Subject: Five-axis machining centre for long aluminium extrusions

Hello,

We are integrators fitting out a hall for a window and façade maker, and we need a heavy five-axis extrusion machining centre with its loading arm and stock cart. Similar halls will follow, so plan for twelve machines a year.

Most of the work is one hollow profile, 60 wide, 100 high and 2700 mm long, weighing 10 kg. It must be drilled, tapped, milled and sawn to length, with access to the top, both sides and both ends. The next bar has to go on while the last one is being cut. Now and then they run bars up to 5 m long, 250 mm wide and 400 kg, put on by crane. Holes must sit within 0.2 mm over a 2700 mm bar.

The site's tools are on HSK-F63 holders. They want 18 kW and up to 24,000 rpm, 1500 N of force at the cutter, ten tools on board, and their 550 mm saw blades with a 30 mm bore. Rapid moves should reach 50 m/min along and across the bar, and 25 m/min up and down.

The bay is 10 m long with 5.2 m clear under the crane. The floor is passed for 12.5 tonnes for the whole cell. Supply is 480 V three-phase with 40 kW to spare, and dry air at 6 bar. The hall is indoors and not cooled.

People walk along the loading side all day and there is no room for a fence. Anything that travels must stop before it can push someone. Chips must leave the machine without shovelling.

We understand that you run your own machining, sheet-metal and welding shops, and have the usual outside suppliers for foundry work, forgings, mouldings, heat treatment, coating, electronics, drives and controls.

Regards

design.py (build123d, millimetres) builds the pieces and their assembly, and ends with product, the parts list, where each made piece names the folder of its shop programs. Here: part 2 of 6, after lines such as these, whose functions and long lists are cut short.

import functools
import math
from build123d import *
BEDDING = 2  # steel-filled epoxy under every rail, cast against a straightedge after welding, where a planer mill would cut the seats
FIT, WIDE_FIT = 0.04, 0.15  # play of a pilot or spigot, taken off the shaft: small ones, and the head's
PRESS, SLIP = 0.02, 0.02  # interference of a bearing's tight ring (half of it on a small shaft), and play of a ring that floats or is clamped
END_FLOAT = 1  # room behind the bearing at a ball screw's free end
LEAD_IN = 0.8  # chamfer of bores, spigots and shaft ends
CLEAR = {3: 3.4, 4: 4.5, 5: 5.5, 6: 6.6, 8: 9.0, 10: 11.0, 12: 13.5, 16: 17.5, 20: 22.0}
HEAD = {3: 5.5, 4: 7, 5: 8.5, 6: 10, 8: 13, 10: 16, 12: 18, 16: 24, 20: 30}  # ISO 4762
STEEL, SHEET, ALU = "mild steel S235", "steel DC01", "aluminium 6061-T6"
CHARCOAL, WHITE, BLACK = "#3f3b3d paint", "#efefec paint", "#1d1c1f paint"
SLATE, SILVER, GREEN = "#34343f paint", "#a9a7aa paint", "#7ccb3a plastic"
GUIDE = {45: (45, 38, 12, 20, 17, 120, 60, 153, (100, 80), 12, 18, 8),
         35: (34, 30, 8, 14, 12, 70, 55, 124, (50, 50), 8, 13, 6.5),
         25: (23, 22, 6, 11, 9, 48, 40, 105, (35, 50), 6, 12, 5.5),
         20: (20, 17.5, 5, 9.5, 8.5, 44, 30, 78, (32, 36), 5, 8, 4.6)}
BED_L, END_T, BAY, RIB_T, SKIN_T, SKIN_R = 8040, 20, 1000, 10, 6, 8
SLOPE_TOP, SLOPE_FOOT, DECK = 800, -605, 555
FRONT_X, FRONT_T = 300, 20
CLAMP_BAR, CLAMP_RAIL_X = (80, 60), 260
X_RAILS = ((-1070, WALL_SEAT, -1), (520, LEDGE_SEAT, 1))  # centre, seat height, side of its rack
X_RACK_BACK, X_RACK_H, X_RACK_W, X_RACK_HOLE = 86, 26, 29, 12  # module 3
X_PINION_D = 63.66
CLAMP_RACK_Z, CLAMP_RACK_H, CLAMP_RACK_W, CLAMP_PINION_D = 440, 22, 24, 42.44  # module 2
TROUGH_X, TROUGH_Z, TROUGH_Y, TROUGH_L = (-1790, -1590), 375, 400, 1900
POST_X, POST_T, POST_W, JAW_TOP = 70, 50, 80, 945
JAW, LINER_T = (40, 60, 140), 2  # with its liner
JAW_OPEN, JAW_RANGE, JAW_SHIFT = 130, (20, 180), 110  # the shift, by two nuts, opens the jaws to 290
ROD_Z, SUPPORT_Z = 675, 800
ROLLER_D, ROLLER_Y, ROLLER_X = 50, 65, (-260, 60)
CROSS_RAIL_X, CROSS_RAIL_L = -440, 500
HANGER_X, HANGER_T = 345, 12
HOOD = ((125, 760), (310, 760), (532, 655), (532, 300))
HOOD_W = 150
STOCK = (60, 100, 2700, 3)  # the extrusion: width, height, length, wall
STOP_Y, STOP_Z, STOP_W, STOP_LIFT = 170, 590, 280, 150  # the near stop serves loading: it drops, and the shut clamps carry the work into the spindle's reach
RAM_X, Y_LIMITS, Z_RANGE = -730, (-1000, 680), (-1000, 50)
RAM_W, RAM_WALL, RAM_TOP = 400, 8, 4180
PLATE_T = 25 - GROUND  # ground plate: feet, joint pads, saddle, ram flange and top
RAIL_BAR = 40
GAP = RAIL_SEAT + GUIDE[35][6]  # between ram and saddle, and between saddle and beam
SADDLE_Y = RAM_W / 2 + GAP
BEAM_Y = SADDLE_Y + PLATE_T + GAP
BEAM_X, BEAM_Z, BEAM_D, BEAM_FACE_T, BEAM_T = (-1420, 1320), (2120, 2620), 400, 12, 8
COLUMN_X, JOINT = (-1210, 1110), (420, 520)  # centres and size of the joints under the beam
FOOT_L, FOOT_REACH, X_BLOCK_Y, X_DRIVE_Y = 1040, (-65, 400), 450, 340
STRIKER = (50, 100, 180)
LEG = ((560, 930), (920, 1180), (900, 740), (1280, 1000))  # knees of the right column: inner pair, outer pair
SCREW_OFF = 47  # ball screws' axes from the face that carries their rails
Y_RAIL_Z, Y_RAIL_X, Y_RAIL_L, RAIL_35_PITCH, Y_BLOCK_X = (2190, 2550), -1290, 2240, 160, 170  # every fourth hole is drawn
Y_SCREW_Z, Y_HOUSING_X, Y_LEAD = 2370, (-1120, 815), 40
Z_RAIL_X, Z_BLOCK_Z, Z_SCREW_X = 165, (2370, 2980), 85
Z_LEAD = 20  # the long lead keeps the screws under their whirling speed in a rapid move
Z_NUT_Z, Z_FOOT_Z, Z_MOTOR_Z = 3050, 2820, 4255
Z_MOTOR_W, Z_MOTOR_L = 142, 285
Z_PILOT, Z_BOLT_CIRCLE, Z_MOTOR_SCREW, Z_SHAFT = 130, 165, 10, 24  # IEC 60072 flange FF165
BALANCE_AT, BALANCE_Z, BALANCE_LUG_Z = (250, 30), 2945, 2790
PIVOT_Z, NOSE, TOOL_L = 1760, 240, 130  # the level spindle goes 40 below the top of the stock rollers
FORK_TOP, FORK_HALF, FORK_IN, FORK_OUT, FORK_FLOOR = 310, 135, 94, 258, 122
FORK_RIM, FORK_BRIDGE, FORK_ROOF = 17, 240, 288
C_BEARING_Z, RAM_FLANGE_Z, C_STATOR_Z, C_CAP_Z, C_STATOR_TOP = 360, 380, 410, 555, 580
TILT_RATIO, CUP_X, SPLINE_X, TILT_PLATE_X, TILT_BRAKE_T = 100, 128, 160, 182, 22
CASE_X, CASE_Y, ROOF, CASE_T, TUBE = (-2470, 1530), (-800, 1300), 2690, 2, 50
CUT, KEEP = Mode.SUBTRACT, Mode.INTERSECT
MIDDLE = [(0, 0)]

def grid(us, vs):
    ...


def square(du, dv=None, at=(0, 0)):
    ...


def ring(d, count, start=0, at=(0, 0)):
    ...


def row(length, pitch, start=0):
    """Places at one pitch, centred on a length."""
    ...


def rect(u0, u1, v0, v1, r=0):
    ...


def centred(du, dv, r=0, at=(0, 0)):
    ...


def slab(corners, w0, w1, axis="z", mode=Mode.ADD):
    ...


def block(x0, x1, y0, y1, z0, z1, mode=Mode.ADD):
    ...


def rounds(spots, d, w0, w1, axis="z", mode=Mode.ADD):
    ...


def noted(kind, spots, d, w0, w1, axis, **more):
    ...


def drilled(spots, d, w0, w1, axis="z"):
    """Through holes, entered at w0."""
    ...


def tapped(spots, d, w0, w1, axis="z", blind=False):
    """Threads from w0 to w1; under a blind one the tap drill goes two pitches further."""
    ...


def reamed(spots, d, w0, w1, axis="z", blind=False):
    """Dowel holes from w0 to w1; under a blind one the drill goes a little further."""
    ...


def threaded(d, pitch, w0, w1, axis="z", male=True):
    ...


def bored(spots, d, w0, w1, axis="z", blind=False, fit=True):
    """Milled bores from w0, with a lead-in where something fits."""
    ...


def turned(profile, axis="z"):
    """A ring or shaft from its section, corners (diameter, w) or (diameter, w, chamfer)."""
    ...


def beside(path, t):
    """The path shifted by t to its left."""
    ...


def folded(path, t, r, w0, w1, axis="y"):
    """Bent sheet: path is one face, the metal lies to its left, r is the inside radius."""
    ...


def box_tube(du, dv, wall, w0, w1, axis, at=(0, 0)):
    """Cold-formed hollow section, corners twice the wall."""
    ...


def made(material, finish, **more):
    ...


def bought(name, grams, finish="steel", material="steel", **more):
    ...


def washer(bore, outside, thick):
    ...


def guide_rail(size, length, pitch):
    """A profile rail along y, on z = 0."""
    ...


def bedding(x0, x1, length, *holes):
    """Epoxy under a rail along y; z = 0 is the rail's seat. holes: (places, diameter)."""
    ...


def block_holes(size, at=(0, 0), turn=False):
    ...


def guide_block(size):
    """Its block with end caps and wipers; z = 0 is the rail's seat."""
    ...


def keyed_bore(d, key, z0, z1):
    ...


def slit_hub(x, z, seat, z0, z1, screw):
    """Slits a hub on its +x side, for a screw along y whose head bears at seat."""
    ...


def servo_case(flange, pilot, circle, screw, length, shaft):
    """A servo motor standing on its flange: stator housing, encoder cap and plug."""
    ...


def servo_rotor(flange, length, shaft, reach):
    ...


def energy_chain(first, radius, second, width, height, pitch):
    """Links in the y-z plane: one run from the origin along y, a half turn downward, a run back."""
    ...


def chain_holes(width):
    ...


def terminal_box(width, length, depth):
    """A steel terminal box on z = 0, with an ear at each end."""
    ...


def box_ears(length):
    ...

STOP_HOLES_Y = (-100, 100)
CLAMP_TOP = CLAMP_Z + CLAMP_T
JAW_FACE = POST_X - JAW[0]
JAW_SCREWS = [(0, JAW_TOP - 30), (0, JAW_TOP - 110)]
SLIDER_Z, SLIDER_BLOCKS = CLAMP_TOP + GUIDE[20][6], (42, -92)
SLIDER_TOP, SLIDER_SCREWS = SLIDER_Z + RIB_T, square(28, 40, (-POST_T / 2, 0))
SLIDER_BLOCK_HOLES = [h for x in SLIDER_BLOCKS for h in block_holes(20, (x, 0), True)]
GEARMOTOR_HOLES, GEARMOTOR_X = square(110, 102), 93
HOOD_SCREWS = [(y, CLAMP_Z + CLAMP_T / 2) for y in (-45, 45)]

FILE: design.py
@made(STEEL, "blackened steel")
def make_slider_foot():  # spans two blocks, which take the jaw's moment
    with BuildPart() as p:
        slab(rect(SLIDER_BLOCKS[1] - 28, SLIDER_BLOCKS[0] + 28, -JAW[1] / 2, JAW[1] / 2, 5), SLIDER_Z, SLIDER_TOP)
        drilled(SLIDER_BLOCK_HOLES, CLEAR[5], SLIDER_TOP, SLIDER_Z)
        drilled(SLIDER_SCREWS, CLEAR[8], SLIDER_TOP, SLIDER_Z)
    return p.part


@made(ALU, "#3a3a3e paint")
def make_jaw_slider():
    """Carries the rear jaw; x = 0 is the face that the jaw is screwed to."""
    with BuildPart() as p:
        block(-POST_T, 0, -JAW[1] / 2, JAW[1] / 2, SLIDER_TOP, JAW_TOP)
        drilled([(0, ROD_Z)], CLEAR[16], -POST_T, 0, "x")
        drilled(JAW_SCREWS, CLEAR[8], -POST_T, 0, "x")
        tapped(SLIDER_SCREWS, 8, SLIDER_TOP, SLIDER_TOP + 18, blind=True)
    return p.part


@made(ALU, "aluminium")
def make_jaw():
    """A soft jaw that the user cuts to the profile; x = 0 is its back."""
    with BuildPart() as p:
        block(0, JAW[0] - LINER_T, -JAW[1] / 2, JAW[1] / 2, JAW_TOP - JAW[2], JAW_TOP)
        tapped(JAW_SCREWS, 8, 0, 18, "x", blind=True)
    return p.part


@made("rubber NBR", "black rubber")
def make_jaw_liner():  # 90 Shore A; at a friction of 0.6 one clamp holds 2000 N
    with BuildPart() as p:
        block(JAW[0] - LINER_T, JAW[0], -JAW[1] / 2, JAW[1] / 2, JAW_TOP - JAW[2], JAW_TOP)
    return p.part


ROLLER_SPAN, ROLLER_GAP = ROLLER_X[1] - ROLLER_X[0], 4


@made(STEEL, "zinc steel")
def make_stock_roller():
    a, b, seat = ROLLER_GAP, ROLLER_SPAN - ROLLER_GAP, 32 - PRESS
    with BuildPart() as p:
        turned([(seat, a, 0.5), (ROLLER_D, a, 1), (ROLLER_D, b, 1), (seat, b, 0.5), (seat, b - 9), (28, b - 9), (28, a + 9), (seat, a + 9)])  # seats of 6002
    return p.part


@made("free-cutting steel 11SMnPb30", "blackened steel")
def make_roller_axle():
    a, b, seat = ROLLER_GAP + 9, ROLLER_SPAN - ROLLER_GAP - 9, 15 - SLIP
    with BuildPart() as p:
        turned([(0, 0), (seat, 0, 0.5), (seat, a), (18, a), (18, b), (seat, b), (seat, ROLLER_SPAN, 0.5), (0, ROLLER_SPAN)])
        tapped(MIDDLE, 8, 0, 14, blind=True)
        tapped(MIDDLE, 8, ROLLER_SPAN, ROLLER_SPAN - 14, blind=True)
    return p.part


@made(SHEET, "#58565a paint")
def make_clamp_hood():
    """Sheds chips from cylinder and drive; its leg leads the lines down to the tray."""
    x, foot = HOOD[-1]
    with BuildPart() as p:
        folded(HOOD[::-1], 2, 2, -HOOD_W / 2, HOOD_W / 2)
        slab([(-HOOD_W, foot - 1), (20, foot - 1), (20, 470), (-HOOD_W / 2, 520), (-HOOD_W, 520)], x - 3, x + 1, "x", CUT)
        drilled(HOOD_SCREWS, CLEAR[6], x, x - 2, "x")
    return p.part


@made(SHEET, BLACK)
def make_hood_cheek():
    under = beside(HOOD[::-1], 2)
    with BuildPart() as p:
        slab([(under[0][0], CLAMP_TOP + 1), (*under[1], 4), (*under[2], 4), under[3], (under[3][0], CLAMP_TOP + 1)], 0, 2, "y")
    return p.part


@bought("linear ball guide 25", 690)
def make_clamp_block():
    return guide_block(25)


@bought("linear ball guide 20", 1100)
def make_cross_rail():
    return guide_rail(20, CROSS_RAIL_L, 120)


@bought("linear ball guide 20", 300)
def make_cross_block():
    return guide_block(20)


JAW_CYLINDER = "air cylinder ISO 15552 63 x 160 with long rod, 24 V 2 W valve, pilot check valve and pressure switch"
JAW_STROKE = JAW_RANGE[1] - JAW_RANGE[0]


@bought(JAW_CYLINDER, 2800, "aluminium", "aluminium")
def make_jaw_cylinder():
    """Stands on its front cap; the rod leaves toward -z."""
    with BuildPart() as p:
        slab(centred(75, 75, 6), 0, 121 + JAW_STROKE)
        rounds(MIDDLE, 45 - FIT, -25, 0)
        block(-20, 20, 37.5, 65, 150, 250)
        rounds(MIDDLE, 20.1, -25, 40, mode=CUT)
        rounds(MIDDLE, 63.1, 39, 67 + JAW_STROKE, mode=CUT)
        tapped(square(56.5), 8, 0, 17)
    return p.part


@bought(JAW_CYLINDER, 1500)
def make_jaw_rod():
    """z = 0 is the face of the slider; the long thread shifts the jaw for wider stock."""
    piston, tail = POST_X + POST_T + 40 - (JAW_FACE - JAW_RANGE[1] - JAW[0]), -POST_T - JAW_SHIFT - 12
    with BuildPart() as p:
        turned([(0, tail), (16, tail, 1), (16, 40), (20, 40), (20, piston), (63, piston), (63, piston + 26), (0, piston + 26)])
        threaded(16, 1.5, 40, tail)
    return p.part


CLAMP_SERVO = "right-angle servo gearmotor 0.75 kW 400 V, 10:1, with brake and absolute encoder"
PINION_BORE, OUTPUT_SHOULDER = 20, 25  # a sliding fit, H7 on h7, so fitting the pinion doesn't load the gearmotor's bearings


@bought(CLAMP_SERVO, 6200, BLACK, "aluminium")
def make_clamp_gearmotor():
    """Its flange is x = 0, and is screwed on from the open side once the pinion is in mesh; the motor points along -y."""
    with BuildPart() as p:
        slab(centred(90, 90, 8), 0, GEARMOTOR_X + 45, "x")
        slab(centred(128, 120, 9), 0, 10, "x")
        rounds(MIDDLE, 60, -8, 0, "x")
        slab(centred(80, 80, 14, (GEARMOTOR_X, 0)), -45, -215, "y")
        rounds(MIDDLE, OUTPUT_SHOULDER + 0.1, -8, 20, "x", CUT)
        rounds(MIDDLE, 40.2, 19.9, 60.1, "x", CUT)
        drilled(GEARMOTOR_HOLES, 7.5, 10, 0, "x")
    return p.part


@bought(CLAMP_SERVO, 150, "#c01828 plastic", "PC")
def make_encoder_cap():
    with BuildPart() as p:
        turned([(0, 0), (64, 0), (60, 25, 6), (0, 25)])
    return p.part


CLAMP_PINION_AT, PINION_HUB = FRONT_X + 2 - HANGER_X - HANGER_T, (36, 16)


@bought(CLAMP_SERVO, 500)
def make_clamp_output():
    seat, shoulder = PINION_BORE - SLIP, CLAMP_PINION_AT + CLAMP_RACK_W + PINION_HUB[1]
    with BuildPart() as p:
        turned([(0, CLAMP_PINION_AT), (seat, CLAMP_PINION_AT, 0.5), (seat, shoulder), (OUTPUT_SHOULDER, shoulder), (OUTPUT_SHOULDER, 20), (40, 20), (40, 60), (0, 60)])
        block(0, 12.3, -2.98, 2.98, CLAMP_PINION_AT + 2, CLAMP_PINION_AT + 38)  # key DIN 6885 6 x 6
    return p.part


@bought("helical rack and pinion set, module 2, 20 teeth, hardened and ground", 290)
def make_clamp_pinion():
    """Slides on by hand up to the shaft's shoulder. The key takes the torque; shoulder and set screw take the helix's thrust."""
    hub, length = PINION_HUB
    with BuildPart() as p:
        rounds(MIDDLE, CLAMP_PINION_D - 0.4, 0, CLAMP_RACK_W)
        rounds(MIDDLE, hub, CLAMP_RACK_W, CLAMP_RACK_W + length)
        keyed_bore(PINION_BORE, 6, 0, CLAMP_RACK_W + length)
        tapped([(0, CLAMP_RACK_W + length / 2)], 6, -hub / 2, -9, "y")
    return p.part


@bought("aluminium extrusion 60 x 100, 2700 long", 10000, "aluminium", "aluminium 6063-T6", prop=True)
def make_extrusion():
    """The work: two chambers under an open channel."""
    w, h, length, wall = STOCK[0] / 2, *STOCK[1:]
    with BuildPart() as p:
        block(-w, w, 0, length, 0, h)
        block(8 - w, w - 8, 0, length, h - 16, h, CUT)
        for side in (-1, 1):
            block(side * wall / 2, side * (w - wall), 0, length, wall, h - 16 - wall, CUT)
    return p.part


STOP_TOP, STOP_X, STOP_BODY = STOP_Z + 20, 10, (160, 64, 440, 668)
STOP_BOLTS = grid((-CLAMP_RAIL_X, CLAMP_RAIL_X), STOP_HOLES_Y)
STOP_T = 20
STOP_FACE = STOP_BODY[1] / 2 + 4 + STOP_T
STOP_BODY_HOLES = grid((STOP_X - 55, STOP_X + 55), (630, 655))
STOP_YOKE_Z = STOP_BODY[3] + 2 + STOP_LIFT
STOP_PLATE_HOLES = grid((STOP_X - 55, STOP_X + 55), [STOP_YOKE_Z + 9])
STOP_SENSOR_HOLES, STOP_SENSOR_X, STOP_SENSOR_Z = grid([-120], (850, 910)), (-305, -145), (815, 935)
STOP_LOOP_X, STOP_LOOP_R = -420, 100  # the sensor's lead; with the stop down it still bends on a radius of 60
STOP_VALVES, VALVE_PLUG = ((-180, -20), (315, -20)), 60


@made(STEEL, "#403e42 paint")
def make_stop_base():
    with BuildPart() as p:
        slab(rect(-300, 360, -STOP_W / 2, STOP_W / 2, 15), STOP_Z, STOP_TOP)
        slab(centred(STOP_BODY[0] + 20, STOP_BODY[1] + 10, 4, (STOP_X, 5)), STOP_Z, STOP_TOP, mode=CUT)
        drilled(STOP_BOLTS, CLEAR[10], STOP_TOP, STOP_Z)
        tapped([(x + u, y + v) for x, y in STOP_VALVES for u, v in box_ears(90)], 6, STOP_TOP, STOP_Z)
    return p.part


@made(STEEL, BLACK)
def make_stop_riser():
    with BuildPart() as p:
        block(-30, 30, -130, 130, DECK - BEDDING, STOP_Z)
        drilled(grid([0], STOP_HOLES_Y), CLEAR[10], STOP_Z, DECK - BEDDING)
    return p.part


@made(STEEL, BLACK)
def make_stop_upright():
    y = -STOP_BODY[1] / 2
    with BuildPart() as p:
        slab([(STOP_X - 150, STOP_TOP), (STOP_X + 150, STOP_TOP), (STOP_X + 120, 710, 8), (STOP_X - 120, 710, 8)], y - 12, y, "y")
        drilled(STOP_BODY_HOLES, CLEAR[8], y - 12, y, "y")
    return p.part


@made(ALU, "#dedde2 paint")
def make_stop_plate():
    """It is screwed on from behind, so nothing stands out of its face."""
    y = STOP_FACE - STOP_T
    with BuildPart() as p:
        slab(rect(-140, 190, 808, JAW_TOP, 5), y, STOP_FACE, "y")
        tapped(STOP_PLATE_HOLES, 8, y, STOP_FACE, "y")
        tapped(STOP_SENSOR_HOLES, 6, y, STOP_FACE, "y")
    return p.part


STOP_CYLINDER = "guided air cylinder 40 x 150 with reed switches"


@bought(STOP_CYLINDER, 3600, BLACK, "aluminium")
def make_stop_cylinder():
    w, d, z0, z1 = STOP_BODY
    with BuildPart() as p:
        slab(centred(w, d, 5, (STOP_X, 0)), z0, z1)
        rounds(grid((STOP_X - 40, STOP_X, STOP_X + 40), [0]), 20.1, z0 + 10, z1, mode=CUT)
        tapped(STOP_BODY_HOLES, 8, -d / 2, 16 - d / 2, "y")
    return p.part


@bought(STOP_CYLINDER, 1900)
def make_stop_yoke():
    w, d, z0, _ = STOP_BODY
    with BuildPart() as p:
        block(STOP_X - w / 2, STOP_X + w / 2, 3 - d / 2, d / 2 + 4, STOP_YOKE_Z, STOP_YOKE_Z + 18)
        rounds(grid((STOP_X - 40, STOP_X, STOP_X + 40), [0]), 20, z0 + 12 + STOP_LIFT, STOP_YOKE_Z)
        drilled(STOP_PLATE_HOLES, CLEAR[8], 3 - d / 2, d / 2 + 4, "y")
        rounds(STOP_PLATE_HOLES, HEAD[8] + 1, 3 - d / 2, 12 - d / 2, "y", CUT)
    return p.part


@bought("laser distance sensor 24 V 3 W in a guard, finds the stock's end", 900, "#2c2a30 plastic", "aluminium")
def make_stop_sensor():
    y = STOP_BODY[1] / 2 + 4
    with BuildPart() as p:
        slab(rect(*STOP_SENSOR_X, *STOP_SENSOR_Z, 8), y - 60, y + 10, "y")
        block(-146, -108, y - 4, y, 835, 925)
        drilled(STOP_SENSOR_HOLES, CLEAR[6], y - 4, y, "y")
    return p.part


def socket_box():
    with BuildPart() as p:
        add(terminal_box(70, 90, 45))
        rounds(grid((-22, 22), [22]), 12, -44, -VALVE_PLUG, "y")  # M12 sockets
    return p.part


@bought("solenoid valve 5/2, 24 V 2 W, on its sub-base", 450, "aluminium", "aluminium")
def make_air_valve():
    return socket_box()


@bought("terminal box with M12 sockets, for the distance sensor's guarded lead", 300, "aluminium", "aluminium")
def make_sensor_box():
    return socket_box()



BLOCK_TOP = GUIDE[45][6]
X_PINION_OFF = X_RACK_BACK + X_RACK_H + X_PINION_D / 2
FOOT_TOPS = [seat + BLOCK_TOP + PLATE_T for _, seat, _ in X_RAILS]
COLUMN_TOP = BEAM_Z[0] - 2 * PLATE_T
JOINT_HOLES, JOINT_DOWELS = grid((-160, 0, 160), (-230, 230)), [(-80, -230), (80, 230)]
FOOT_HOLES = [h for side in (-1, 1) for h in block_holes(45, (0, side * X_BLOCK_Y))]
REDUCER_HOLES = ring(120, 4, 45)
X_FLANGE, X_FLANGE_HOLES, X_FLANGE_DOWELS = (120, 250, 16), square(80, 210), grid([0], (-105, 105))  # beyond the motor, so a key reaches them from above
GUARD = (-24, 58, 85)  # from the pinion's axis: open side, walls; depth under the foot
GUARD_SCREWS = grid([GUARD[1] + 16], (-35, 35))
Y_SCREW_Y = BEAM_Y - SCREW_OFF
Y_HOUSING = (60, 84, 150)  # length, height over the beam, width
Y_HOUSING_HOLES = square(32, 116, (Y_HOUSING[0] / 2, 0))
Y_CAP_HOLES = grid((-22, 22), (-34, 34))
Y_SEAT_X = 30.5  # the driven end's pair stands 0.5 out of its housing, so the cap clamps it
Y_BEARINGS_X = (Y_SEAT_X, Y_SEAT_X + END_FLOAT)
Y_MOTOR_X = BEAM_X[0] - 20
BEAM_RIBS = (-1000, -480, 40, 560, 920)
LANES_Y = (660, 790)  # the cables' way through beam, roof and Y chain
ROOF_ENTRY, BEAM_LEVELS = 760, (Y_SCREW_Z - 50, Y_SCREW_Z + 40)
# diameter and place of the lines on the beam's lower level
BEAM_LINES = {"oil": (4, 575), "front button": (7, 590), "front lock": (7, 608), "rear lock": (7, 626), "front edge": (7, 644), "rear edge": (7, 664), "rear button": (7, 685),
              "mist air": (8, 705), "mist unit": (7, 725), "oiler": (7, 745), "X right": (16, 770)}
# diameter and lane of those on the upper level and in the chains: spindle, servo trunk, feedback trunk, 24 V with bus and stop circuit, air, coolant flow and return; oil and mist
TRUNKS, OIL_LINES = ((22, -64), (22, -39), (16, -17), (12, 0), (16, 17), (12, 34), (12, 49)), ((6, 60), (6, 68))
ROOF_WAY = rect(ROOF_ENTRY - 32, ROOF_ENTRY + 32, LANES_Y[0] - 40, LANES_Y[1], 15)
TABS_X, TAB_Y, OUTRIGGER = (-2340, -1280, 1250), BEAM_Y + 125, 120  # the enclosure hangs on three tabs, the first on an outrigger
TAB_HOLES = [h for x in TABS_X for h in square(60, 70, (x, TAB_Y))]
GANTRY_EARTH = (100, 1420)
GANTRY_BOX, GANTRY_BOX_Z = (380, 460, 180), 1720
SERVICE_Z = (1500, 1800)  # oiler and mist unit, on the back of the right column
FORK_SCREWS = [(-52, 0), (-72, 0)]
X_CHAIN_AT = (sum(TROUGH_X) / 2, 920, 880)


@made(STEEL, CHARCOAL)
def make_foot_plate():
    """x = 0 lies over the rail; the left one is the same plate turned over."""
    drive = (X_PINION_OFF, X_DRIVE_Y)
    with BuildPart() as p:
        slab(rect(*FOOT_REACH, -FOOT_L / 2, FOOT_L / 2, 20), 0, PLATE_T)
        drilled(FOOT_HOLES, CLEAR[12], PLATE_T, 0)
        slab(centred(92, 92, 46, drive), 0, PLATE_T, mode=CUT)  # play round the reducer's pilot sets the mesh
        tapped([(drive[0] + u, drive[1] + v) for u, v in X_FLANGE_HOLES], 12, PLATE_T, 0)
        reamed([(drive[0] + u, drive[1] + v) for u, v in X_FLANGE_DOWELS], 10, PLATE_T, 0)  # together with the flange, once the mesh is set
        tapped([(drive[0] + u, drive[1] + v) for u, v in GUARD_SCREWS], 6, PLATE_T, 0)
    return p.part


@made(SHEET, CHARCOAL)
def make_pinion_guard():
    """Keeps fingers and chips from the mesh; z = 0 lies on the foot's underside."""
    front, wall, deep = GUARD
    bend = 2 * CASE_T
    with BuildPart() as p:
        folded([(wall + 26, 0), (wall - CASE_T, 0), (wall - CASE_T, CASE_T - deep), (front, CASE_T - deep)], CASE_T, CASE_T, bend - wall, wall - bend)
        folded([(front, -wall), (wall, -wall), (wall, wall), (front, wall)], CASE_T, CASE_T, bend - deep, -bend, "z")
        drilled(GUARD_SCREWS, CLEAR[6], -CASE_T, 0)
    return p.part

@made(STEEL, CHARCOAL)
def make_striker():
    """Welded under a foot; it meets the shock absorbers."""
    with BuildPart() as p:
        slab(centred(*STRIKER[:2]), -STRIKER[2], 0)
    return p.part


@made(STEEL, CHARCOAL)
def make_foot_gusset():
    with BuildPart() as p:
        slab([(0, 0), (170, 0), (170, 25), (25, 200), (0, 200)], 0, 12, "x")
    return p.part


@made(STEEL, CHARCOAL)
def make_left_column():
    with BuildPart() as p:
        box_tube(BEAM_D, BEAM_D, 10, FOOT_TOPS[0], COLUMN_TOP, "z", (COLUMN_X[0], 0))
        face = COLUMN_X[0] - BEAM_D / 2
        tapped([(u, GANTRY_BOX_Z + v) for u, v in box_ears(GANTRY_BOX[1])] + [GANTRY_EARTH], 6, face, face + 10, "x")
    return p.part


LEG_INNER = [(LEG[1][0], COLUMN_TOP), LEG[1], LEG[0], (LEG[0][0], FOOT_TOPS[1])]
LEG_OUTER = [(LEG[2][0], FOOT_TOPS[1]), LEG[2], LEG[3], (LEG[3][0], COLUMN_TOP)]


def leg_cheek(service):
    with BuildPart() as p:
        slab([LEG_INNER[0], *[(*c, 14) for c in LEG_INNER[1:3]], LEG_INNER[3], LEG_OUTER[0], *[(*c, 14) for c in LEG_OUTER[1:3]], LEG_OUTER[3]], 0, RIB_T, "y")
        if service:
            tapped([(COLUMN_X[1] + u, z + v) for z in SERVICE_Z for u, v in box_ears(200)], 6, RIB_T, 0, "y")
    return p.part


@made(STEEL, CHARCOAL)
def make_leg_front():
    return leg_cheek(False)


@made(STEEL, CHARCOAL)
def make_leg_back():
    return leg_cheek(True)


def leg_web(path):
    with BuildPart() as p:
        folded(path, SKIN_T, SKIN_R, RIB_T - BEAM_D / 2, BEAM_D / 2 - RIB_T)
    return p.part


@made(STEEL, CHARCOAL)
def make_leg_inner_web():
    return leg_web(LEG_INNER)


@made(STEEL, CHARCOAL)
def make_leg_outer_web():
    return leg_web(LEG_OUTER)


def joint_plate(holes, size):
    with BuildPart() as p:
        slab(centred(*JOINT, 15), 0, PLATE_T)
        slab(centred(200, 240, 40), 0, PLATE_T, mode=CUT)
        holes(JOINT_HOLES, size, 0, PLATE_T)
        reamed(JOINT_DOWELS, 16, 0, PLATE_T)  # both plates together, once the beam is square
    return p.part


@made(STEEL, CHARCOAL)
def make_column_flange():
    return joint_plate(drilled, CLEAR[16])


@made(STEEL, CHARCOAL)
def make_beam_pad():
    return joint_plate(tapped, 16)


@made(STEEL, CHARCOAL)
def make_magazine_arm():
    with BuildPart() as p:
        slab([(-85, -85, 30), (85, -85, 30), (85, 85), (200, BEAM_Y), (-45, BEAM_Y), (-85, 85)], 0, 20)
        slab(centred(91, 91, 45.5), 0, 20, mode=CUT)
        tapped(REDUCER_HOLES, 8, 20, 0)
    return p.part


@made(STEEL, CHARCOAL)
def make_saw_arm():
    with BuildPart() as p:
        slab([(-45, -100, 10), (BEAM_Y, -220), (BEAM_Y, -45), (-45, -45, 10)], 0, 12, "x")
        tapped([(v, u) for u, v in FORK_SCREWS], 6, 0, 12, "x")
    return p.part


@made(STEEL, CHARCOAL)
def make_chain_hanger():
    top = FOOT_TOPS[0]
    x, y, z = X_CHAIN_AT
    with BuildPart() as p:
        folded([(x - 90, z), (x + 130, z), (x + 130, top + SKIN_T), (-1430, top + SKIN_T)][::-1], SKIN_T, SKIN_R, y - 20, y + 80)
        tapped([(x + u, y + v) for u, v in chain_holes(170)], 6, z, z - SKIN_T)
    return p.part


@made(STEEL, CHARCOAL)
def make_beam_face():
    with BuildPart() as p:
        block(*BEAM_X, BEAM_Y, BEAM_Y + BEAM_FACE_T, *BEAM_Z)
        tapped([(x + side * u, Y_SCREW_Z + v) for x, side in zip(Y_HOUSING_X, (-1, 1)) for u, v in Y_HOUSING_HOLES], 10, BEAM_Y, BEAM_Y + BEAM_FACE_T, "y")
    return p.part


BEAM_IN_Y = (BEAM_Y + BEAM_FACE_T, BEAM_Y + BEAM_D - BEAM_T)
BEAM_IN_Z = (BEAM_Z[0] + BEAM_T, BEAM_Z[1] - BEAM_FACE_T)


@made(STEEL, CHARCOAL)
def make_beam_back():
    stations = (BEAM_X[0], *BEAM_RIBS, BEAM_X[1])
    with BuildPart() as p:
        block(*BEAM_X, BEAM_IN_Y[1], BEAM_Y + BEAM_D, *BEAM_Z)
        for a, b in zip(stations, stations[1:]):
            slab(centred(200, 240, 60, ((a + b) / 2, Y_SCREW_Z)), BEAM_IN_Y[1], BEAM_Y + BEAM_D, "y", CUT)  # access holes
    return p.part


@made(STEEL, CHARCOAL)
def make_beam_floor():
    with BuildPart() as p:
        block(*BEAM_X, *BEAM_IN_Y, BEAM_Z[0], BEAM_IN_Z[0])
    return p.part


@made(STEEL, CHARCOAL)
def make_beam_top():
    with BuildPart() as p:
        block(*BEAM_X, *BEAM_IN_Y, BEAM_IN_Z[1], BEAM_Z[1])
        slab(ROOF_WAY, BEAM_IN_Z[1], BEAM_Z[1], mode=CUT)
        tapped(TAB_HOLES[4:], 10, BEAM_Z[1], BEAM_IN_Z[1])
    return p.part


@made(STEEL, CHARCOAL)
def make_outrigger():
    with BuildPart() as p:
        box_tube(OUTRIGGER, OUTRIGGER, 6, TABS_X[0] - OUTRIGGER / 2, Y_MOTOR_X, "x", (TAB_Y, BEAM_Z[1] - 20 - OUTRIGGER / 2))
    return p.part


@made(STEEL, CHARCOAL)
def make_outrigger_pad():
    with BuildPart() as p:
        slab(centred(100, 96, 5, (TABS_X[0], TAB_Y)), BEAM_Z[1] - 20, BEAM_Z[1])
        tapped(TAB_HOLES[:4], 10, BEAM_Z[1], BEAM_Z[1] - 20)
    return p.part


@made(STEEL, CHARCOAL)
def make_beam_rib():
    (y0, y1), (z0, z1), clip = BEAM_IN_Y, BEAM_IN_Z, 15
    with BuildPart() as p:
        slab([(y0 + clip, z0), (y1 - clip, z0), (y1, z0 + clip), (y1, z1 - clip), (y1 - clip, z1), (y0 + clip, z1), (y0, z1 - clip), (y0, z0 + clip)], 0, BEAM_T, "x")
        slab(rect(y0 + 90, y1 - 22, z0 + 90, z1 - 90, 30), 0, BEAM_T, "x", CUT)
    return p.part


def beam_mouth(more=0):
    return rect(BEAM_IN_Y[0] + 130 - more, BEAM_IN_Y[1] - 15 + more, Y_SCREW_Z - 100 - more, Y_SCREW_Z + 100 + more, 20 + more)


def beam_end(front):
    slab(rect(front, BEAM_Y + BEAM_D, *BEAM_Z, 10), 0, 20, "x")
    slab(beam_mouth(), 0, 20, "x", CUT)


def cable_entry(upper):
    """Closes an end of the beam, and grips the lines that pass it."""
    with BuildPart() as p:
        slab(beam_mouth(0.3), 0, 20, "x")
        for d, y in BEAM_LINES.values():
            rounds([(y, BEAM_LEVELS[0])], d, 0, 20, "x", CUT)
        for d, lane in upper:
            rounds([(Y_CHAIN_Y + lane, BEAM_LEVELS[1])], d, 0, 20, "x", CUT)
    return p.part


@bought("split rubber cable grommet 235 x 200 with cord grips for 18 lines", 1100, "black rubber", "rubber NBR")
def make_left_grommet():
    return cable_entry(TRUNKS)


@bought("split rubber cable grommet 235 x 200 with cord grips for 13 lines", 1150, "black rubber", "rubber NBR")
def make_right_grommet():
    return cable_entry(OIL_LINES)


@made(STEEL, CHARCOAL)
def make_y_motor_plate():
    """Closes the beam's left end; the motor's pilot is 114.3, its bolt circle 200."""
    with BuildPart() as p:
        beam_end(SADDLE_Y - 25)
        bored([(Y_SCREW_Y, Y_SCREW_Z)], 114.3, 0, 20, "x")
        tapped(ring(200, 4, 45, (Y_SCREW_Y, Y_SCREW_Z)), 12, 0, 20, "x")
    return p.part


@made(STEEL, CHARCOAL)
def make_beam_end():
    with BuildPart() as p:
        beam_end(SADDLE_Y - 25)
    return p.part


def rail_bar(length):
    """Seat of a size 35 rail, along y."""
    top = RAIL_BAR
    with BuildPart() as p:
        block(-RAIL_BAR / 2, RAIL_BAR / 2, 0, length, 0, top)
        tapped(grid([0], row(length, RAIL_35_PITCH)), 8, top, top - 18, blind=True)
    return p.part


@made(STEEL, CHARCOAL)
def make_y_rail_bar():
    return rail_bar(Y_RAIL_L)


def rail_bedding(length):
    return bedding(-RAIL_BAR / 2, RAIL_BAR / 2, length, (grid([0], row(length, RAIL_35_PITCH)), CLEAR[8]))


@bought("steel-filled epoxy bedding compound, for a strip 40 x 2 x 2240", 390, "#55524f plastic", "resin")
def make_y_bedding():
    """It is cast level with the X rails, once the beam is on its columns."""
    return rail_bedding(Y_RAIL_L)


@bought("linear roller guide 35", 13600)
def make_y_rail():
    return guide_rail(35, Y_RAIL_L, RAIL_35_PITCH)


@bought("linear roller guide 35", 1600)
def make_guide_block():
    return guide_block(35)


X_REDUCER, BIG_SERVO = "planetary reducer 10:1, size 100, 400 Nm", "AC servo motor 22 Nm 3000 rpm 400 V 4.5 kW with 24 V 32 Nm spring brake and absolute encoder"
BIG_SERVO_L = 305
REDUCER_TOP, X_PINION_AT, X_PINION_W, COLLAR_SCREW = 175, 1 - BLOCK_TOP - PLATE_T, 30, (22.5, 142, 5)


@bought(X_REDUCER, 8000, "aluminium", "aluminium")
def make_reducer_case():
    with BuildPart() as p:
        turned([(40.2, -20), (90, -20, 1), (90, 0), (96, 0), (96, 110), (140, 150), (140, REDUCER_TOP), (114.3, REDUCER_TOP), (114.3, REDUCER_TOP - 4),
                (60.2, REDUCER_TOP - 4), (60.2, 9.9), (40.2, 9.9)])
        slab(centred(*X_FLANGE[:2], 10), 0, X_FLANGE[2])
        slab(centred(174, 174, 10), 150, REDUCER_TOP)
        rounds(MIDDLE, 114.3, REDUCER_TOP - 4, REDUCER_TOP, mode=CUT)
        rounds(MIDDLE, 60.2, 9.9, REDUCER_TOP, mode=CUT)
        rounds(MIDDLE, 40.2, 0, 10, mode=CUT)
        rounds([COLLAR_SCREW[:2]], 12, 0, 90, "y", CUT)  # way of the key to the collar's screw
        drilled(X_FLANGE_HOLES, CLEAR[12], X_FLANGE[2], 0)
        reamed(X_FLANGE_DOWELS, 10, X_FLANGE[2], 0)
        tapped(ring(200, 4, 45), 12, REDUCER_TOP, 150)
    return p.part


@bought(X_REDUCER, 1900)
def make_reducer_output():
    """The end screw draws the pinion against the shoulder, and takes the helix's thrust."""
    end, shoulder, seat = X_PINION_AT + 0.5, X_PINION_AT + X_PINION_W, 32 + PRESS
    with BuildPart() as p:
        turned([(0, end), (seat, end, 1), (seat, shoulder), (40, shoulder), (40, 10), (60, 10), (60, 80), (0, 80)])
        block(0, 19.9, -4.98, 4.98, end + 1, shoulder - 0.5)  # key DIN 6885 10 x 8
        tapped(MIDDLE, 12, end, end + 24)
    return p.part


@bought(X_REDUCER, 900)
def make_reducer_input():
    """Sun shaft with its clamping collar."""
    with BuildPart() as p:
        turned([(0, 80.1), (60, 80.1), (60, 160), (35, 160, 1), (35, 94), (0, 94)])
        slit_hub(*COLLAR_SCREW, 100, 160, 5)
    return p.part


@bought("helical rack and pinion set, module 3, 20 teeth, hardened and ground", 600)
def make_x_pinion():
    with BuildPart() as p:
        rounds(MIDDLE, X_PINION_D - 0.4, 0, X_PINION_W)
        keyed_bore(32, 10, 0, X_PINION_W)
    return p.part


@bought("shaft end washer 13 x 48 x 5", 65, "blackened steel")
def make_pinion_washer():
    return washer(13, 48, 5)


@bought(BIG_SERVO, 24500, BLACK)
def make_servo_case():
    return servo_case(174, 114.3, 200, 12, BIG_SERVO_L, 35)


@bought(BIG_SERVO, 8000)
def make_servo_rotor():
    return servo_rotor(174, BIG_SERVO_L, 35, 79)


def ball_nut(screw, body, flange, flats, length, thick, holes):
    """DIN 69051 nut, its flange on z = 0 and its body below."""
    with BuildPart() as p:
        turned([(screw + 0.1, -length), (body - FIT, -length, 1), (body - FIT, 0), (flange, 0), (flange, thick), (screw + 0.1, thick)])
        block(-flange, flange, -flats / 2, flats / 2, -length, thick, KEEP)
        drilled(holes, CLEAR[8], thick, 0)
    return p.part


def nut_holes(circle):
    """DIN 69051-5: six holes on the circle 65 of size 32, eight on the circle 78 of size 40."""
    turns = (-45, 0, 45) if circle < 70 else (-45, -15, 15, 45)
    return [hole for turn in turns for hole in ring(circle, 2, turn)]


Y_SCREW = "ground ball screw 40 x 40 with preloaded nut, ends machined"
Y_SHOULDERS = (Y_HOUSING_X[0] - Y_BEARINGS_X[0], Y_HOUSING_X[1] + Y_BEARINGS_X[1])
Y_NUT_HOLES, Y_BRACKET_HOLES = [(v, u) for u, v in nut_holes(78)], square(30, 104)
Y_DRIVE_END = Y_MOTOR_X + 89


@bought(Y_SCREW, 20500)
def make_y_screw():
    (a, b), seat = Y_SHOULDERS, 30 + PRESS / 2
    with BuildPart() as p:
        turned([(0, Y_DRIVE_END), (25, Y_DRIVE_END, 1), (25, a - 50), (seat, a - 50, 1), (seat, a), (40, a), (40, b), (seat, b), (seat, b + 50, 1), (0, b + 50)], "x")
        threaded(30, 1.5, a - 30, a - 50, "x")
        threaded(30, 1.5, b + 30, b + 50, "x")
    return p.part


@bought(Y_SCREW, 1700)
def make_y_nut():
    return ball_nut(40, 63, 93, 70, 90, 14, nut_holes(78))


@made("steel C45", "blackened steel")
def make_y_housing():
    """Holds a pair of 30 x 62 thrust bearings; x = 0 is its inner face, y = 0 the screw."""
    length, height, width = Y_HOUSING
    with BuildPart() as p:
        block(0, length, SCREW_OFF - height, SCREW_OFF, -width / 2, width / 2)
        bored(MIDDLE, 62 + SLIP, length, Y_SEAT_X, "x", blind=True)
        bored(MIDDLE, 52, Y_SEAT_X, 0, "x", fit=False)
        tapped(Y_CAP_HOLES, 6, length, length - 13, "x", blind=True)
        bored(Y_HOUSING_HOLES, 17.5, SCREW_OFF - height, SCREW_OFF - height + 15, "y", blind=True, fit=False)
        drilled(Y_HOUSING_HOLES, CLEAR[10], SCREW_OFF - height + 15, SCREW_OFF, "y")
    return p.part


@made(STEEL, "blackened steel")
def make_y_bearing_cap():
    with BuildPart() as p:
        slab(centred(70, 92, 10), 0, RIB_T, "x")
        slab(centred(52, 52, 26), 0, RIB_T, "x", CUT)
        drilled(Y_CAP_HOLES, CLEAR[6], RIB_T, 0, "x")
    return p.part


@made(STEEL, "blackened steel")
def make_y_nut_bracket():
    """y = 0 is the screw; it is screwed to the saddle's back."""
    seat = SCREW_OFF - GAP
    with BuildPart() as p:
        block(-30, 30, seat, seat + 90, -65, 65)
        bored(MIDDLE, 63, -30, 30, "x")
        tapped(Y_NUT_HOLES, 8, -30, -12, "x", blind=True)
        tapped(Y_BRACKET_HOLES, 10, seat, seat + 19, "y", blind=True)
    return p.part


def locknut(d, outside):
    with BuildPart() as p:
        turned([(d, 0), (outside - 6, 0), (outside, 3), (outside, 16, 1), (d, 16)])
        with PolarLocations(outside / 2, 4):
            with Locations((0, 0, 10)):
                Box(4, 5, 14, mode=CUT)
        threaded(d, 1.5, 0, 16, male=False)
    return p.part


@bought("precision locknut M30 x 1.5", 130, "blackened steel")
def make_y_locknut():
    return locknut(30, 45)


HUB_SEAT, Y_COUPLING, Z_COUPLING, Z_HUB_SCREW = 7, (66, 90), (66, 60), 8


def hub_screws(outside, length):
    return grid([outside / 2 - 9], (0.15 * length, 0.85 * length))


def coupling(outside, length, bores, screw=6):
    """Bellows coupling with a slit clamping hub at each end."""
    with BuildPart() as p:
        turned([(bores[0], 0, 0.5), (outside, 0, 1), (outside, 0.3 * length), (outside - 8, 0.3 * length), (outside - 8, 0.7 * length), (outside, 0.7 * length),
                (outside, length, 1), (bores[1], length, 0.5), (bores[1], 0.58 * length), (outside - 16, 0.58 * length), (outside - 16, 0.42 * length), (bores[0], 0.42 * length)])
        for (x, z), span in zip(hub_screws(outside, length), ((0, 0.42 * length), (0.58 * length, length))):
            slit_hub(x, z, HUB_SEAT, *span, screw)
    return p.part


@bought("bellows coupling 66 x 90 with clamping hubs, bores 25 and 35", 800, "aluminium", "aluminium")
def make_y_coupling():
    return coupling(*Y_COUPLING, (25, 35))


def bumper(screw, outside, length):
    """It is stretched over the screw."""
    bore = screw - 1
    with BuildPart() as p:
        turned([(bore, 0), (outside, 0, 2), (outside, length, 2), (bore, length)])
    return p.part


@bought("polyurethane screw bumper 40 x 60 x 60", 110, "black plastic", "TPU")
def make_y_bumper():
    return bumper(40, 60, 60)


# ======== saddle and ram ========

SADDLE_BACK = SADDLE_Y + PLATE_T
Z_SCREW_Y = RAM_W / 2 + SCREW_OFF
Z_SCREWS = [(side * Z_SCREW_X, Z_SCREW_Y) for side in (-1, 1)]
RAM_FOOT = PIVOT_Z + RAM_FLANGE_Z
RAM_TUBE = (RAM_FOOT + PLATE_T, RAM_TOP - PLATE_T)
Z_RAIL_L = 1900
CHEEK_X, CHEEK_D = (208, 228), 200
Y_BLOCK_HOLES = [h for at in grid((-Y_BLOCK_X, Y_BLOCK_X), Y_RAIL_Z) for h in block_holes(35, at)]
Z_BLOCK_HOLES = [h for at in grid((-Z_RAIL_X, Z_RAIL_X), Z_BLOCK_Z) for h in block_holes(35, at)]
Z_BRACKET_HOLES = grid((-25, 25), (Z_NUT_Z - 45, Z_NUT_Z - 15))
Z_BRACKET_DOWELS = grid((-108, 108), [Z_NUT_Z - 40])  # reamed through the saddle into the bracket, once the screws are in line
Z_FOOT_HOLES = grid((-25, 25), [Z_FOOT_Z + 20])
Z_BEARING_HOLES, Z_MOTOR_HOLES = ring(58, 4, 45), ring(Z_BOLT_CIRCLE, 4, 45)
STOOL_RIB_X = Z_SCREW_X + Z_PILOT / 2 + 20  # the outer ribs' welds lie clear of the pilots and threads
BALANCE_HOLES = square(72)  # ISO 15552, bore 80
LUG_HOLES = square(50, 40, (BALANCE_AT[1], BALANCE_LUG_Z - 60))
C_FLANGE_HOLES = [h for turn in (53, 78, 102, 127) for h in ring(365, 2, turn)]  # clear of the fork
SADDLE_ARM_AT, Y_CHAIN_Y = (220, 3060), sum(LANES_Y) / 2 - 15
ARM_FOOT_HOLES, ARM_FOOT_T = square(130, 44, SADDLE_ARM_AT), 12
SADDLE_BOX, SADDLE_BOX_AT = (140, 420, 115), (SADDLE_BACK + 290, SADDLE_ARM_AT[1] + 18)
AIR_UNITS, AIR_UNIT = grid((-240, 240), [2860]), (70, 120, 60)  # regulator and valve island, on the saddle's back
X_CHAIN, Y_CHAIN, Z_CHAIN = (1300, 250, 2200, 170, 60), (1190, 200, 850, 170, 60), (1300, 150, 100, 120, 64)  # run, radius, other run, width and height
Z_CHAIN_AT, Z_CHAIN_LEAN, CHAIN_CAP_T = (560, 130, 4255), 5.4, 12  # it leans in the plane of its own bend, on end links that pivot
CHAIN_ARM_Z = RAM_TOP + 40
CHAIN_ARM_END = Z_CHAIN_AT[0] - CHAIN_CAP_T / math.cos(math.radians(Z_CHAIN_LEAN)) + (Z_CHAIN_AT[2] - CHAIN_ARM_Z) * math.tan(math.radians(Z_CHAIN_LEAN))


@made(STEEL, SLATE)
def make_saddle():
    with BuildPart() as p:
        slab([(-250, 2130, 15), (250, 2130, 15), (250, 2700), (305, 2760), (305, 3100, 15), (-305, 3100, 15), (-305, 2760), (-250, 2700)], SADDLE_Y, SADDLE_BACK, "y")
        slab(centred(170, 280, 60, (0, 2740)), SADDLE_Y, SADDLE_BACK, "y", CUT)
        drilled(Y_BLOCK_HOLES + Z_BLOCK_HOLES, CLEAR[8], SADDLE_Y, SADDLE_BACK, "y")
        drilled(Z_BRACKET_HOLES + [(u, Y_SCREW_Z + v) for u, v in Y_BRACKET_HOLES], CLEAR[10], SADDLE_Y, SADDLE_BACK, "y")
        reamed(Z_BRACKET_DOWELS, 12, SADDLE_BACK, SADDLE_Y, "y")
        tapped(ARM_FOOT_HOLES, 8, SADDLE_BACK, SADDLE_Y, "y")
        tapped([(x, z + v) for x, z in AIR_UNITS for _, v in box_ears(AIR_UNIT[1])], 6, SADDLE_BACK, SADDLE_Y, "y")
    return p.part


@made(STEEL, SLATE)
def make_balance_shelf():
    """It is notched round the gusset; the left one is the same plate turned over."""
    back, cheek = SADDLE_Y - BALANCE_AT[1], CHEEK_X[1] - BALANCE_AT[0]
    with BuildPart() as p:
        slab([(-48, -52, 10), (48, -52, 10), (48, back), (cheek, back), (cheek, back - CHEEK_D), (-48, back - CHEEK_D)], BALANCE_Z - 20, BALANCE_Z)
        slab(centred(46, 46, 23), BALANCE_Z - 20, BALANCE_Z, mode=CUT)
        drilled(BALANCE_HOLES, CLEAR[10], BALANCE_Z, BALANCE_Z - 20)
    return p.part


@made(STEEL, SLATE)
def make_shelf_gusset():  # runs down the whole saddle on each side of the ram, and makes a channel of it
    front, short = SADDLE_Y - CHEEK_D, SADDLE_Y - 60
    with BuildPart() as p:
        slab([(SADDLE_Y, 3090), (short, 3090, 15), (front, BALANCE_Z + 15, 15), (front, Z_BLOCK_Z[0], 15), (short, 2150, 15), (SADDLE_Y, 2150)], *CHEEK_X, "x")
    return p.part


@made(STEEL, SLATE)
def make_saddle_arm_foot():
    with BuildPart() as p:
        slab(centred(166, 80, 4, SADDLE_ARM_AT), SADDLE_BACK, SADDLE_BACK + ARM_FOOT_T, "y")
        drilled(ARM_FOOT_HOLES, CLEAR[8], SADDLE_BACK, SADDLE_BACK + ARM_FOOT_T, "y")
    return p.part


@made(STEEL, SLATE)
def make_saddle_arm():
    x, z = SADDLE_ARM_AT
    with BuildPart() as p:
        box_tube(80, 80, 6, SADDLE_BACK + ARM_FOOT_T, SADDLE_BACK + 540, "y", SADDLE_ARM_AT)
        tapped([(x, Y_CHAIN_Y + u) for u, _ in chain_holes(170)], 6, z + 40, z + 34)
        tapped([(SADDLE_BOX_AT[0] + v, SADDLE_BOX_AT[1]) for _, v in box_ears(SADDLE_BOX[1])], 6, x + 40, x + 34, "x")
    return p.part


@made(STEEL, SLATE)
def make_chain_strut():
    with BuildPart() as p:
        slab([(305, 2940), (640, 2830, 10), (720, 2830, 10), (720, 2930, 10), (305, 3095)], SADDLE_Y + 4, SADDLE_Y + 4 + RIB_T, "y")
    return p.part


@made(STEEL, SLATE)
def make_chain_foot():  # reaches from the strut to the Z chain's lower end
    y, x, z = Z_CHAIN_AT[1], 363, 3020
    with BuildPart() as p:
        slab([(y - 60, z - 30, 6), (SADDLE_Y + 4, z - 30), (SADDLE_Y + 4, z + 30), (y - 60, z + 30, 6)], x, x + RIB_T, "x")
        tapped([(y + u, z) for u, _ in chain_holes(Z_CHAIN[3])], 6, x + RIB_T, x, "x")
    return p.part


@made(STEEL, SLATE)
def make_ram_tube():
    h = RAM_W / 2
    with BuildPart() as p:
        box_tube(RAM_W, RAM_W, RAM_WALL, *RAM_TUBE, "z")
        tapped(Z_FOOT_HOLES, 8, h, h - RAM_WALL, "y")
        for side in (-1, 1):
            tapped(LUG_HOLES, 8, side * h, side * (h - RAM_WALL), "x")
    return p.part


@made(STEEL, SLATE)
def make_ram_flange():
    with BuildPart() as p:
        slab(centred(RAM_W, RAM_W, 2 * RAM_WALL), 0, PLATE_T)
        bored(MIDDLE, 340, 0, PLATE_T)
        tapped(C_FLANGE_HOLES, 10, 0, PLATE_T)
    return p.part


@made(STEEL, SLATE)
def make_ram_top():
    h = RAM_W / 2
    with BuildPart() as p:
        slab([(-h, -h, 16), (h, -h, 16), (h, 85), (300, 85, 10), (300, 175, 10), (h, 175), (h, 325, 16), (-h, 325, 16)], 0, PLATE_T)
        slab(centred(200, 110, 30, (0, 40)), 0, PLATE_T, mode=CUT)
        bored(Z_SCREWS, 44, 0, PLATE_T, fit=False)
        tapped([(x + u, y + v) for x, y in Z_SCREWS for u, v in Z_BEARING_HOLES], 6, 0, PLATE_T)
    return p.part


@made(STEEL, SLATE)
def make_z_rail_bar():
    return rail_bar(Z_RAIL_L)


@bought("steel-filled epoxy bedding compound, for a strip 40 x 2 x 1900", 330, "#55524f plastic", "resin")
def make_z_bedding():  # it is cast square to the ram's flange
    return rail_bedding(Z_RAIL_L)


@made(STEEL, SLATE)
def make_stool_rib():
    with BuildPart() as p:
        block(-6, 6, Z_SCREW_Y - 65, Z_SCREW_Y + 65, RAM_TOP, Z_MOTOR_Z - 15)
    return p.part


@made(STEEL, SLATE)
def make_z_motor_plate():
    """Seats for two IEC 60072 flanges FF165."""
    with BuildPart() as p:
        slab(centred(2 * STOOL_RIB_X + 20, Z_PILOT + 30, 10, (0, Z_SCREW_Y)), Z_MOTOR_Z - 15, Z_MOTOR_Z)
        bored(Z_SCREWS, Z_PILOT, Z_MOTOR_Z, Z_MOTOR_Z - 15)
        tapped([(x + u, y + v) for x, y in Z_SCREWS for u, v in Z_MOTOR_HOLES], Z_MOTOR_SCREW, Z_MOTOR_Z, Z_MOTOR_Z - 15)
    return p.part


@made(STEEL, BLACK)
def make_chain_arm():
    """Its end is cut to the chain's lean."""
    end, z, lean = CHAIN_ARM_END, CHAIN_ARM_Z, 50 * math.tan(math.radians(Z_CHAIN_LEAN))
    with BuildPart() as p:
        box_tube(80, 80, 6, 185, end + 10, "x", (Z_CHAIN_AT[1], z))
        slab([(end + lean, z - 50), (end + 20, z - 50), (end + 20, z + 50), (end - lean, z + 50)], 0, SADDLE_Y, "y", CUT)
    return p.part


@made(STEEL, BLACK)
def make_chain_cap():
    """Closes the chain arm; the Z chain's upper end lies on z = 0."""
    with BuildPart() as p:
        slab(rect(-Z_CHAIN[3] / 2, Z_CHAIN[3] / 2, -10, 80, 6), -CHAIN_CAP_T, 0)
        tapped(chain_holes(Z_CHAIN[3]), 6, 0, -CHAIN_CAP_T)
    return p.part


@made(STEEL, SLATE)
def make_balance_lug():  # angle 100 x 100 x 12, fitted upside down; x = 0 lies on the ram
    with BuildPart() as p:
        slab([(0, 0), (0, 100), (12, 100), (12, 12), (100, 12), (100, 0)], -45, 45, "y")
        drilled([(BALANCE_AT[0] - RAM_W / 2, 0)], CLEAR[20], 0, 12)
        drilled([(u - BALANCE_AT[1], BALANCE_LUG_Z - v) for u, v in LUG_HOLES], CLEAR[8], 0, 12, "x")
    return p.part


@made(STEEL, "blackened steel")
def make_z_nut_bracket():
    with BuildPart() as p:
        block(-128, 128, SADDLE_Y - 85, SADDLE_Y, Z_NUT_Z - 60, Z_NUT_Z)
        bored(Z_SCREWS, 50, Z_NUT_Z, Z_NUT_Z - 60)
        tapped([(x + u, y + v) for x, y in Z_SCREWS for u, v in nut_holes(65)], 8, Z_NUT_Z, Z_NUT_Z - 16, blind=True)
        tapped(Z_BRACKET_HOLES, 10, SADDLE_Y, SADDLE_Y - 19, "y", blind=True)
        reamed(Z_BRACKET_DOWELS, 12, SADDLE_Y, SADDLE_Y - 18, "y", blind=True)
    return p.part


@made(ALU, "aluminium")
def make_z_foot_block():  # steadies the screws' lower ends in two 6004, whose outer rings float
    h = RAM_W / 2
    with BuildPart() as p:
        block(-118, 118, h, h + 78, Z_FOOT_Z, Z_FOOT_Z + 40)
        bored(Z_SCREWS, 42 + SLIP, Z_FOOT_Z, Z_FOOT_Z + 12 + END_FLOAT, blind=True)
        bored(Z_SCREWS, 36, Z_FOOT_Z + 12 + END_FLOAT, Z_FOOT_Z + 40, fit=False)
        bored(Z_FOOT_HOLES, 14.5, h + 78, h + 62, "y", blind=True, fit=False)
        drilled(Z_FOOT_HOLES, CLEAR[8], h + 62, h, "y")
    return p.part


@bought("linear roller guide 35", 11500)
def make_z_rail():
    return guide_rail(35, Z_RAIL_L, RAIL_35_PITCH)


Z_SCREW, Z_SERVO = f"ground ball screw 32 x {Z_LEAD} with preloaded nut, ends machined", "AC servo motor 24 Nm 1500 rpm 400 V 3.8 kW with 24 V 36 Nm brake and absolute encoder"
Z_BEARING_Z = RAM_TUBE[1] - 28


@bought(Z_SCREW, 8000)
def make_z_screw():
    top, foot, seat = RAM_TUBE[1], 20 + PRESS / 2, 25 + PRESS / 2
    with BuildPart() as p:
        turned([(0, Z_FOOT_Z), (foot, Z_FOOT_Z, 1), (foot, Z_FOOT_Z + 12), (26, Z_FOOT_Z + 12), (26, Z_FOOT_Z + 42), (32, Z_FOOT_Z + 42), (32, Z_BEARING_Z), (seat, Z_BEARING_Z),
                (seat, top + 18, 1), (20, top + 18), (20, top + 50, 1), (0, top + 50)])
        threaded(25, 1.5, top, top + 18)
    return p.part


@bought(Z_SCREW, 900)
def make_z_nut():
    return ball_nut(32, 50, 80, 62, 80, 12, nut_holes(65))


Z_BEARING = "flange-mount angular contact thrust bearing 25 x 75 x 28"


@bought(Z_BEARING, 200)
def make_z_bearing_inner():
    with BuildPart() as p:
        turned([(25, 0, 0.5), (38, 0), (38, 28), (25, 28, 0.5)])
    return p.part


@bought(Z_BEARING, 520)
def make_z_bearing_outer():
    with BuildPart() as p:
        turned([(38.1, 0), (75, 0, 0.5), (75, 28, 0.5), (38.1, 28)])
        drilled(Z_BEARING_HOLES, CLEAR[6], 0, 28)
    return p.part


@bought("precision locknut M25 x 1.5", 90, "blackened steel")
def make_z_locknut():
    return locknut(25, 38)


@bought("bellows coupling 66 x 60 with clamping hubs, bores 20 and 24, rated 60 Nm", 550, "aluminium", "aluminium")
def make_z_coupling():
    return coupling(*Z_COUPLING, (20, Z_SHAFT), Z_HUB_SCREW)


@bought("polyurethane screw bumper 32 x 48 x 50", 60, "black plastic", "TPU")
def make_z_bumper():
    return bumper(32, 48, 50)


@bought(Z_SERVO, 14500, "#221d18 paint")
def make_z_servo_case():
    return servo_case(Z_MOTOR_W, Z_PILOT, Z_BOLT_CIRCLE, Z_MOTOR_SCREW, Z_MOTOR_L, Z_SHAFT)


@bought(Z_SERVO, 4200)
def make_z_servo_rotor():
    return servo_rotor(Z_MOTOR_W, Z_MOTOR_L, Z_SHAFT, 42)


BALANCE, BALANCE_L = "air cylinder ISO 15552 80 x 1100, round barrel, balances the ram at 6 bar", 1228
AIR_PORT, AIR_PORTS_Z = (16.7, 1.337), (22, BALANCE_L - 22)  # G3/8: the feed under the piston, the vent above it


@bought(BALANCE, 9500, "#c3c3cc paint", "aluminium")
def make_balance_barrel():
    with BuildPart() as p:
        rounds(MIDDLE, 87, 0, BALANCE_L)
        for z in (0, BALANCE_L - 45):
            slab(centred(94, 94, 8), z, z + 45)
        rounds(MIDDLE, 45, -30, 0)
        rounds(MIDDLE, 25.1, -30, 50, mode=CUT)
        rounds(MIDDLE, 80.1, 45, BALANCE_L - 45, mode=CUT)
        tapped(BALANCE_HOLES, 10, 0, 18)
        rounds([(0, AIR_PORTS_Z[1])], AIR_PORT[0], -47, -30, "x", CUT)
        rounds([(0, AIR_PORTS_Z[1])], 10, -30, -15, "x", CUT)
        rounds([(-22, 0)], 10, AIR_PORTS_Z[1], BALANCE_L - 46, mode=CUT)
        noted("tap", [(0, AIR_PORTS_Z[1])], AIR_PORT[0], -47, -30, "x", pitch=AIR_PORT[1])
    return p.part


@bought(BALANCE, 5600)
def make_balance_rod():
    """z = 0 is the top of the ram's lug."""
    piston = BALANCE_Z + BALANCE_L - 45 - 25 - Z_RANGE[1] - BALANCE_LUG_Z
    with BuildPart() as p:
        turned([(0, -28), (20, -28, 1), (20, 20), (25, 20), (25, piston - 36), (80, piston - 36), (80, piston), (0, piston)])
        threaded(20, 1.5, 20, -28)
    return p.part


@bought("vent filter with elbow, G3/8", 350, "#77767a paint", "aluminium")
def make_vent_filter():
    with BuildPart() as p:
        rounds(MIDDLE, AIR_PORT[0], -12, 0)
        rounds(MIDDLE, 34, 0, 100)
        rounds([(0, 100)], 50, -20, 100, "x")
        threaded(*AIR_PORT, 0, -12)
    return p.part


@bought("flat sintered vent G3/8", 25, "brass", "brass")
def make_flat_vent():
    with BuildPart() as p:
        rounds(MIDDLE, AIR_PORT[0], -12, 0)
        slab(ring(22, 6), 0, 6)
        threaded(*AIR_PORT, 0, -12)
    return p.part

@bought("relieving precision regulator G1/2 with gauge, set to the ram's weight", 900, BLACK, "aluminium")
def make_balance_regulator():
    return terminal_box(*AIR_UNIT)


@bought("valve island, four 3/2 valves 24 V 4 W: drawbar, purge, C brake and A brake", 700, BLACK, "aluminium")
def make_valve_island():
    return terminal_box(*AIR_UNIT)


@bought("terminal box 140 x 420 x 115 with plugs", 4000, BLACK)
def make_saddle_box():
    return terminal_box(*SADDLE_BOX)


@bought("energy chain 170 x 60, radius 250", 12000, "black plastic", "PA6-GF30")
def make_x_chain():
    return energy_chain(*X_CHAIN, 180)


@bought("energy chain 170 x 60, radius 200", 7000, "#3a3a3d plastic", "PA6-GF30")
def make_y_chain():
    return energy_chain(*Y_CHAIN, 110)


@bought("energy chain 120 x 64, radius 150, with pivoting end links", 4200, "black plastic", "PA6-GF30")
def make_z_chain():
    return energy_chain(*Z_CHAIN, 70)


# ======== two-axis head ========

SLEEVE_HOLES, SEAL_RING_HOLES, SEAL_RING_GAP = ring(244, 6), ring(284, 12), 0.3
C_CAP_HOLES, C_STATOR_HOLES, C_BRAKE_HOLES = ring(325, 12, 15), ring(284, 12, 15), ring(240, 12, 15)
ROTOR_HOLES, ROTOR_RING_HOLES, C_SCALE_HOLES = ring(224, 12), ring(176, 12, 15), ring(131, 6)
C_ROTOR_Z, C_TOP, SLEEVE_TOP, FLOAT = (420, 570), 616, 665, 0.25
C_COOLANT_IN, C_LEAD_HOLE, C_COOLANT_OUT = ring(292, 12)[8:11]
C_LEAD_D = 16  # four screened cores of 6 mm2
READ_HEAD_HOLES = [(14, -17), (14, 17)]
TRUNNION_HOLES, TILT_SEAT, CARRIER_PILOT, SHIM_T = ring(84, 12, 15), 150 + SLIP, 60, 1
LOWER_JOURNAL, UPPER_JOURNAL, TILT_JOURNAL, SHAFT_JOURNAL = 200 - SLIP / 2, 140 + PRESS, 110 + PRESS, 25 + PRESS / 2  # ground: h5, m5, m5 and k5
TILT_SPOT, TILT_HOUSING_HOLES, SPLINE_PILOT, SPLINE_HOLES = 206, ring(188, 12), 134, ring(150, 12, 15)
TILT_SCALE_X = FORK_FLOOR + TILT_BRAKE_T + 1
TRUNNION_END, PLUG_HOLES = TILT_SCALE_X + 12, ring(52, 3, 90)
TILT_STATOR_HOLES, A_BRAKE_HOLES, SPINDLE_HOLES = ring(112, 4, 45), ring(180, 8, 22.5), ring(160, 6, 30)
COVER_HOLES = [*grid((FORK_RIM / 2 - FORK_HALF, FORK_HALF - FORK_RIM / 2), (10, 150, 275)), (0, (FORK_TOP + FORK_ROOF) / 2), (0, FORK_RIM / 2 - FORK_HALF)]
TOOLING_HOLES, FORK_PAD = [*grid((-90, 90), [170]), *grid((-45, 45), [125])], (170, 50)
CAST_SKIN, DRAFT = 4, 1.2  # as-cast floor above the machined one; draft in degrees


@made("cast iron", SLATE)
def make_swivel_housing():
    z, seat, pilot = C_BEARING_Z, 260 + SLIP, 340 - WIDE_FIT
    with BuildPart() as p:
        turned([(seat, z, LEAD_IN), (390, z, 1), (390, RAM_FLANGE_Z, 1), (pilot, RAM_FLANGE_Z), (pilot, RAM_FLANGE_Z + 24), (338, RAM_FLANGE_Z + 28), (338, C_CAP_Z, 1),
                (310, C_CAP_Z, LEAD_IN), (310, C_STATOR_Z), (300, C_STATOR_Z), (300, z + 40), (240, z + 40), (240, z + 25), (seat, z + 25)])
        drilled(C_FLANGE_HOLES, CLEAR[10], z, RAM_FLANGE_Z)
        drilled(SEAL_RING_HOLES, CLEAR[6], z, z + 40)
        tapped(C_CAP_HOLES, 6, C_CAP_Z, C_CAP_Z - 21, blind=True)
    return p.part
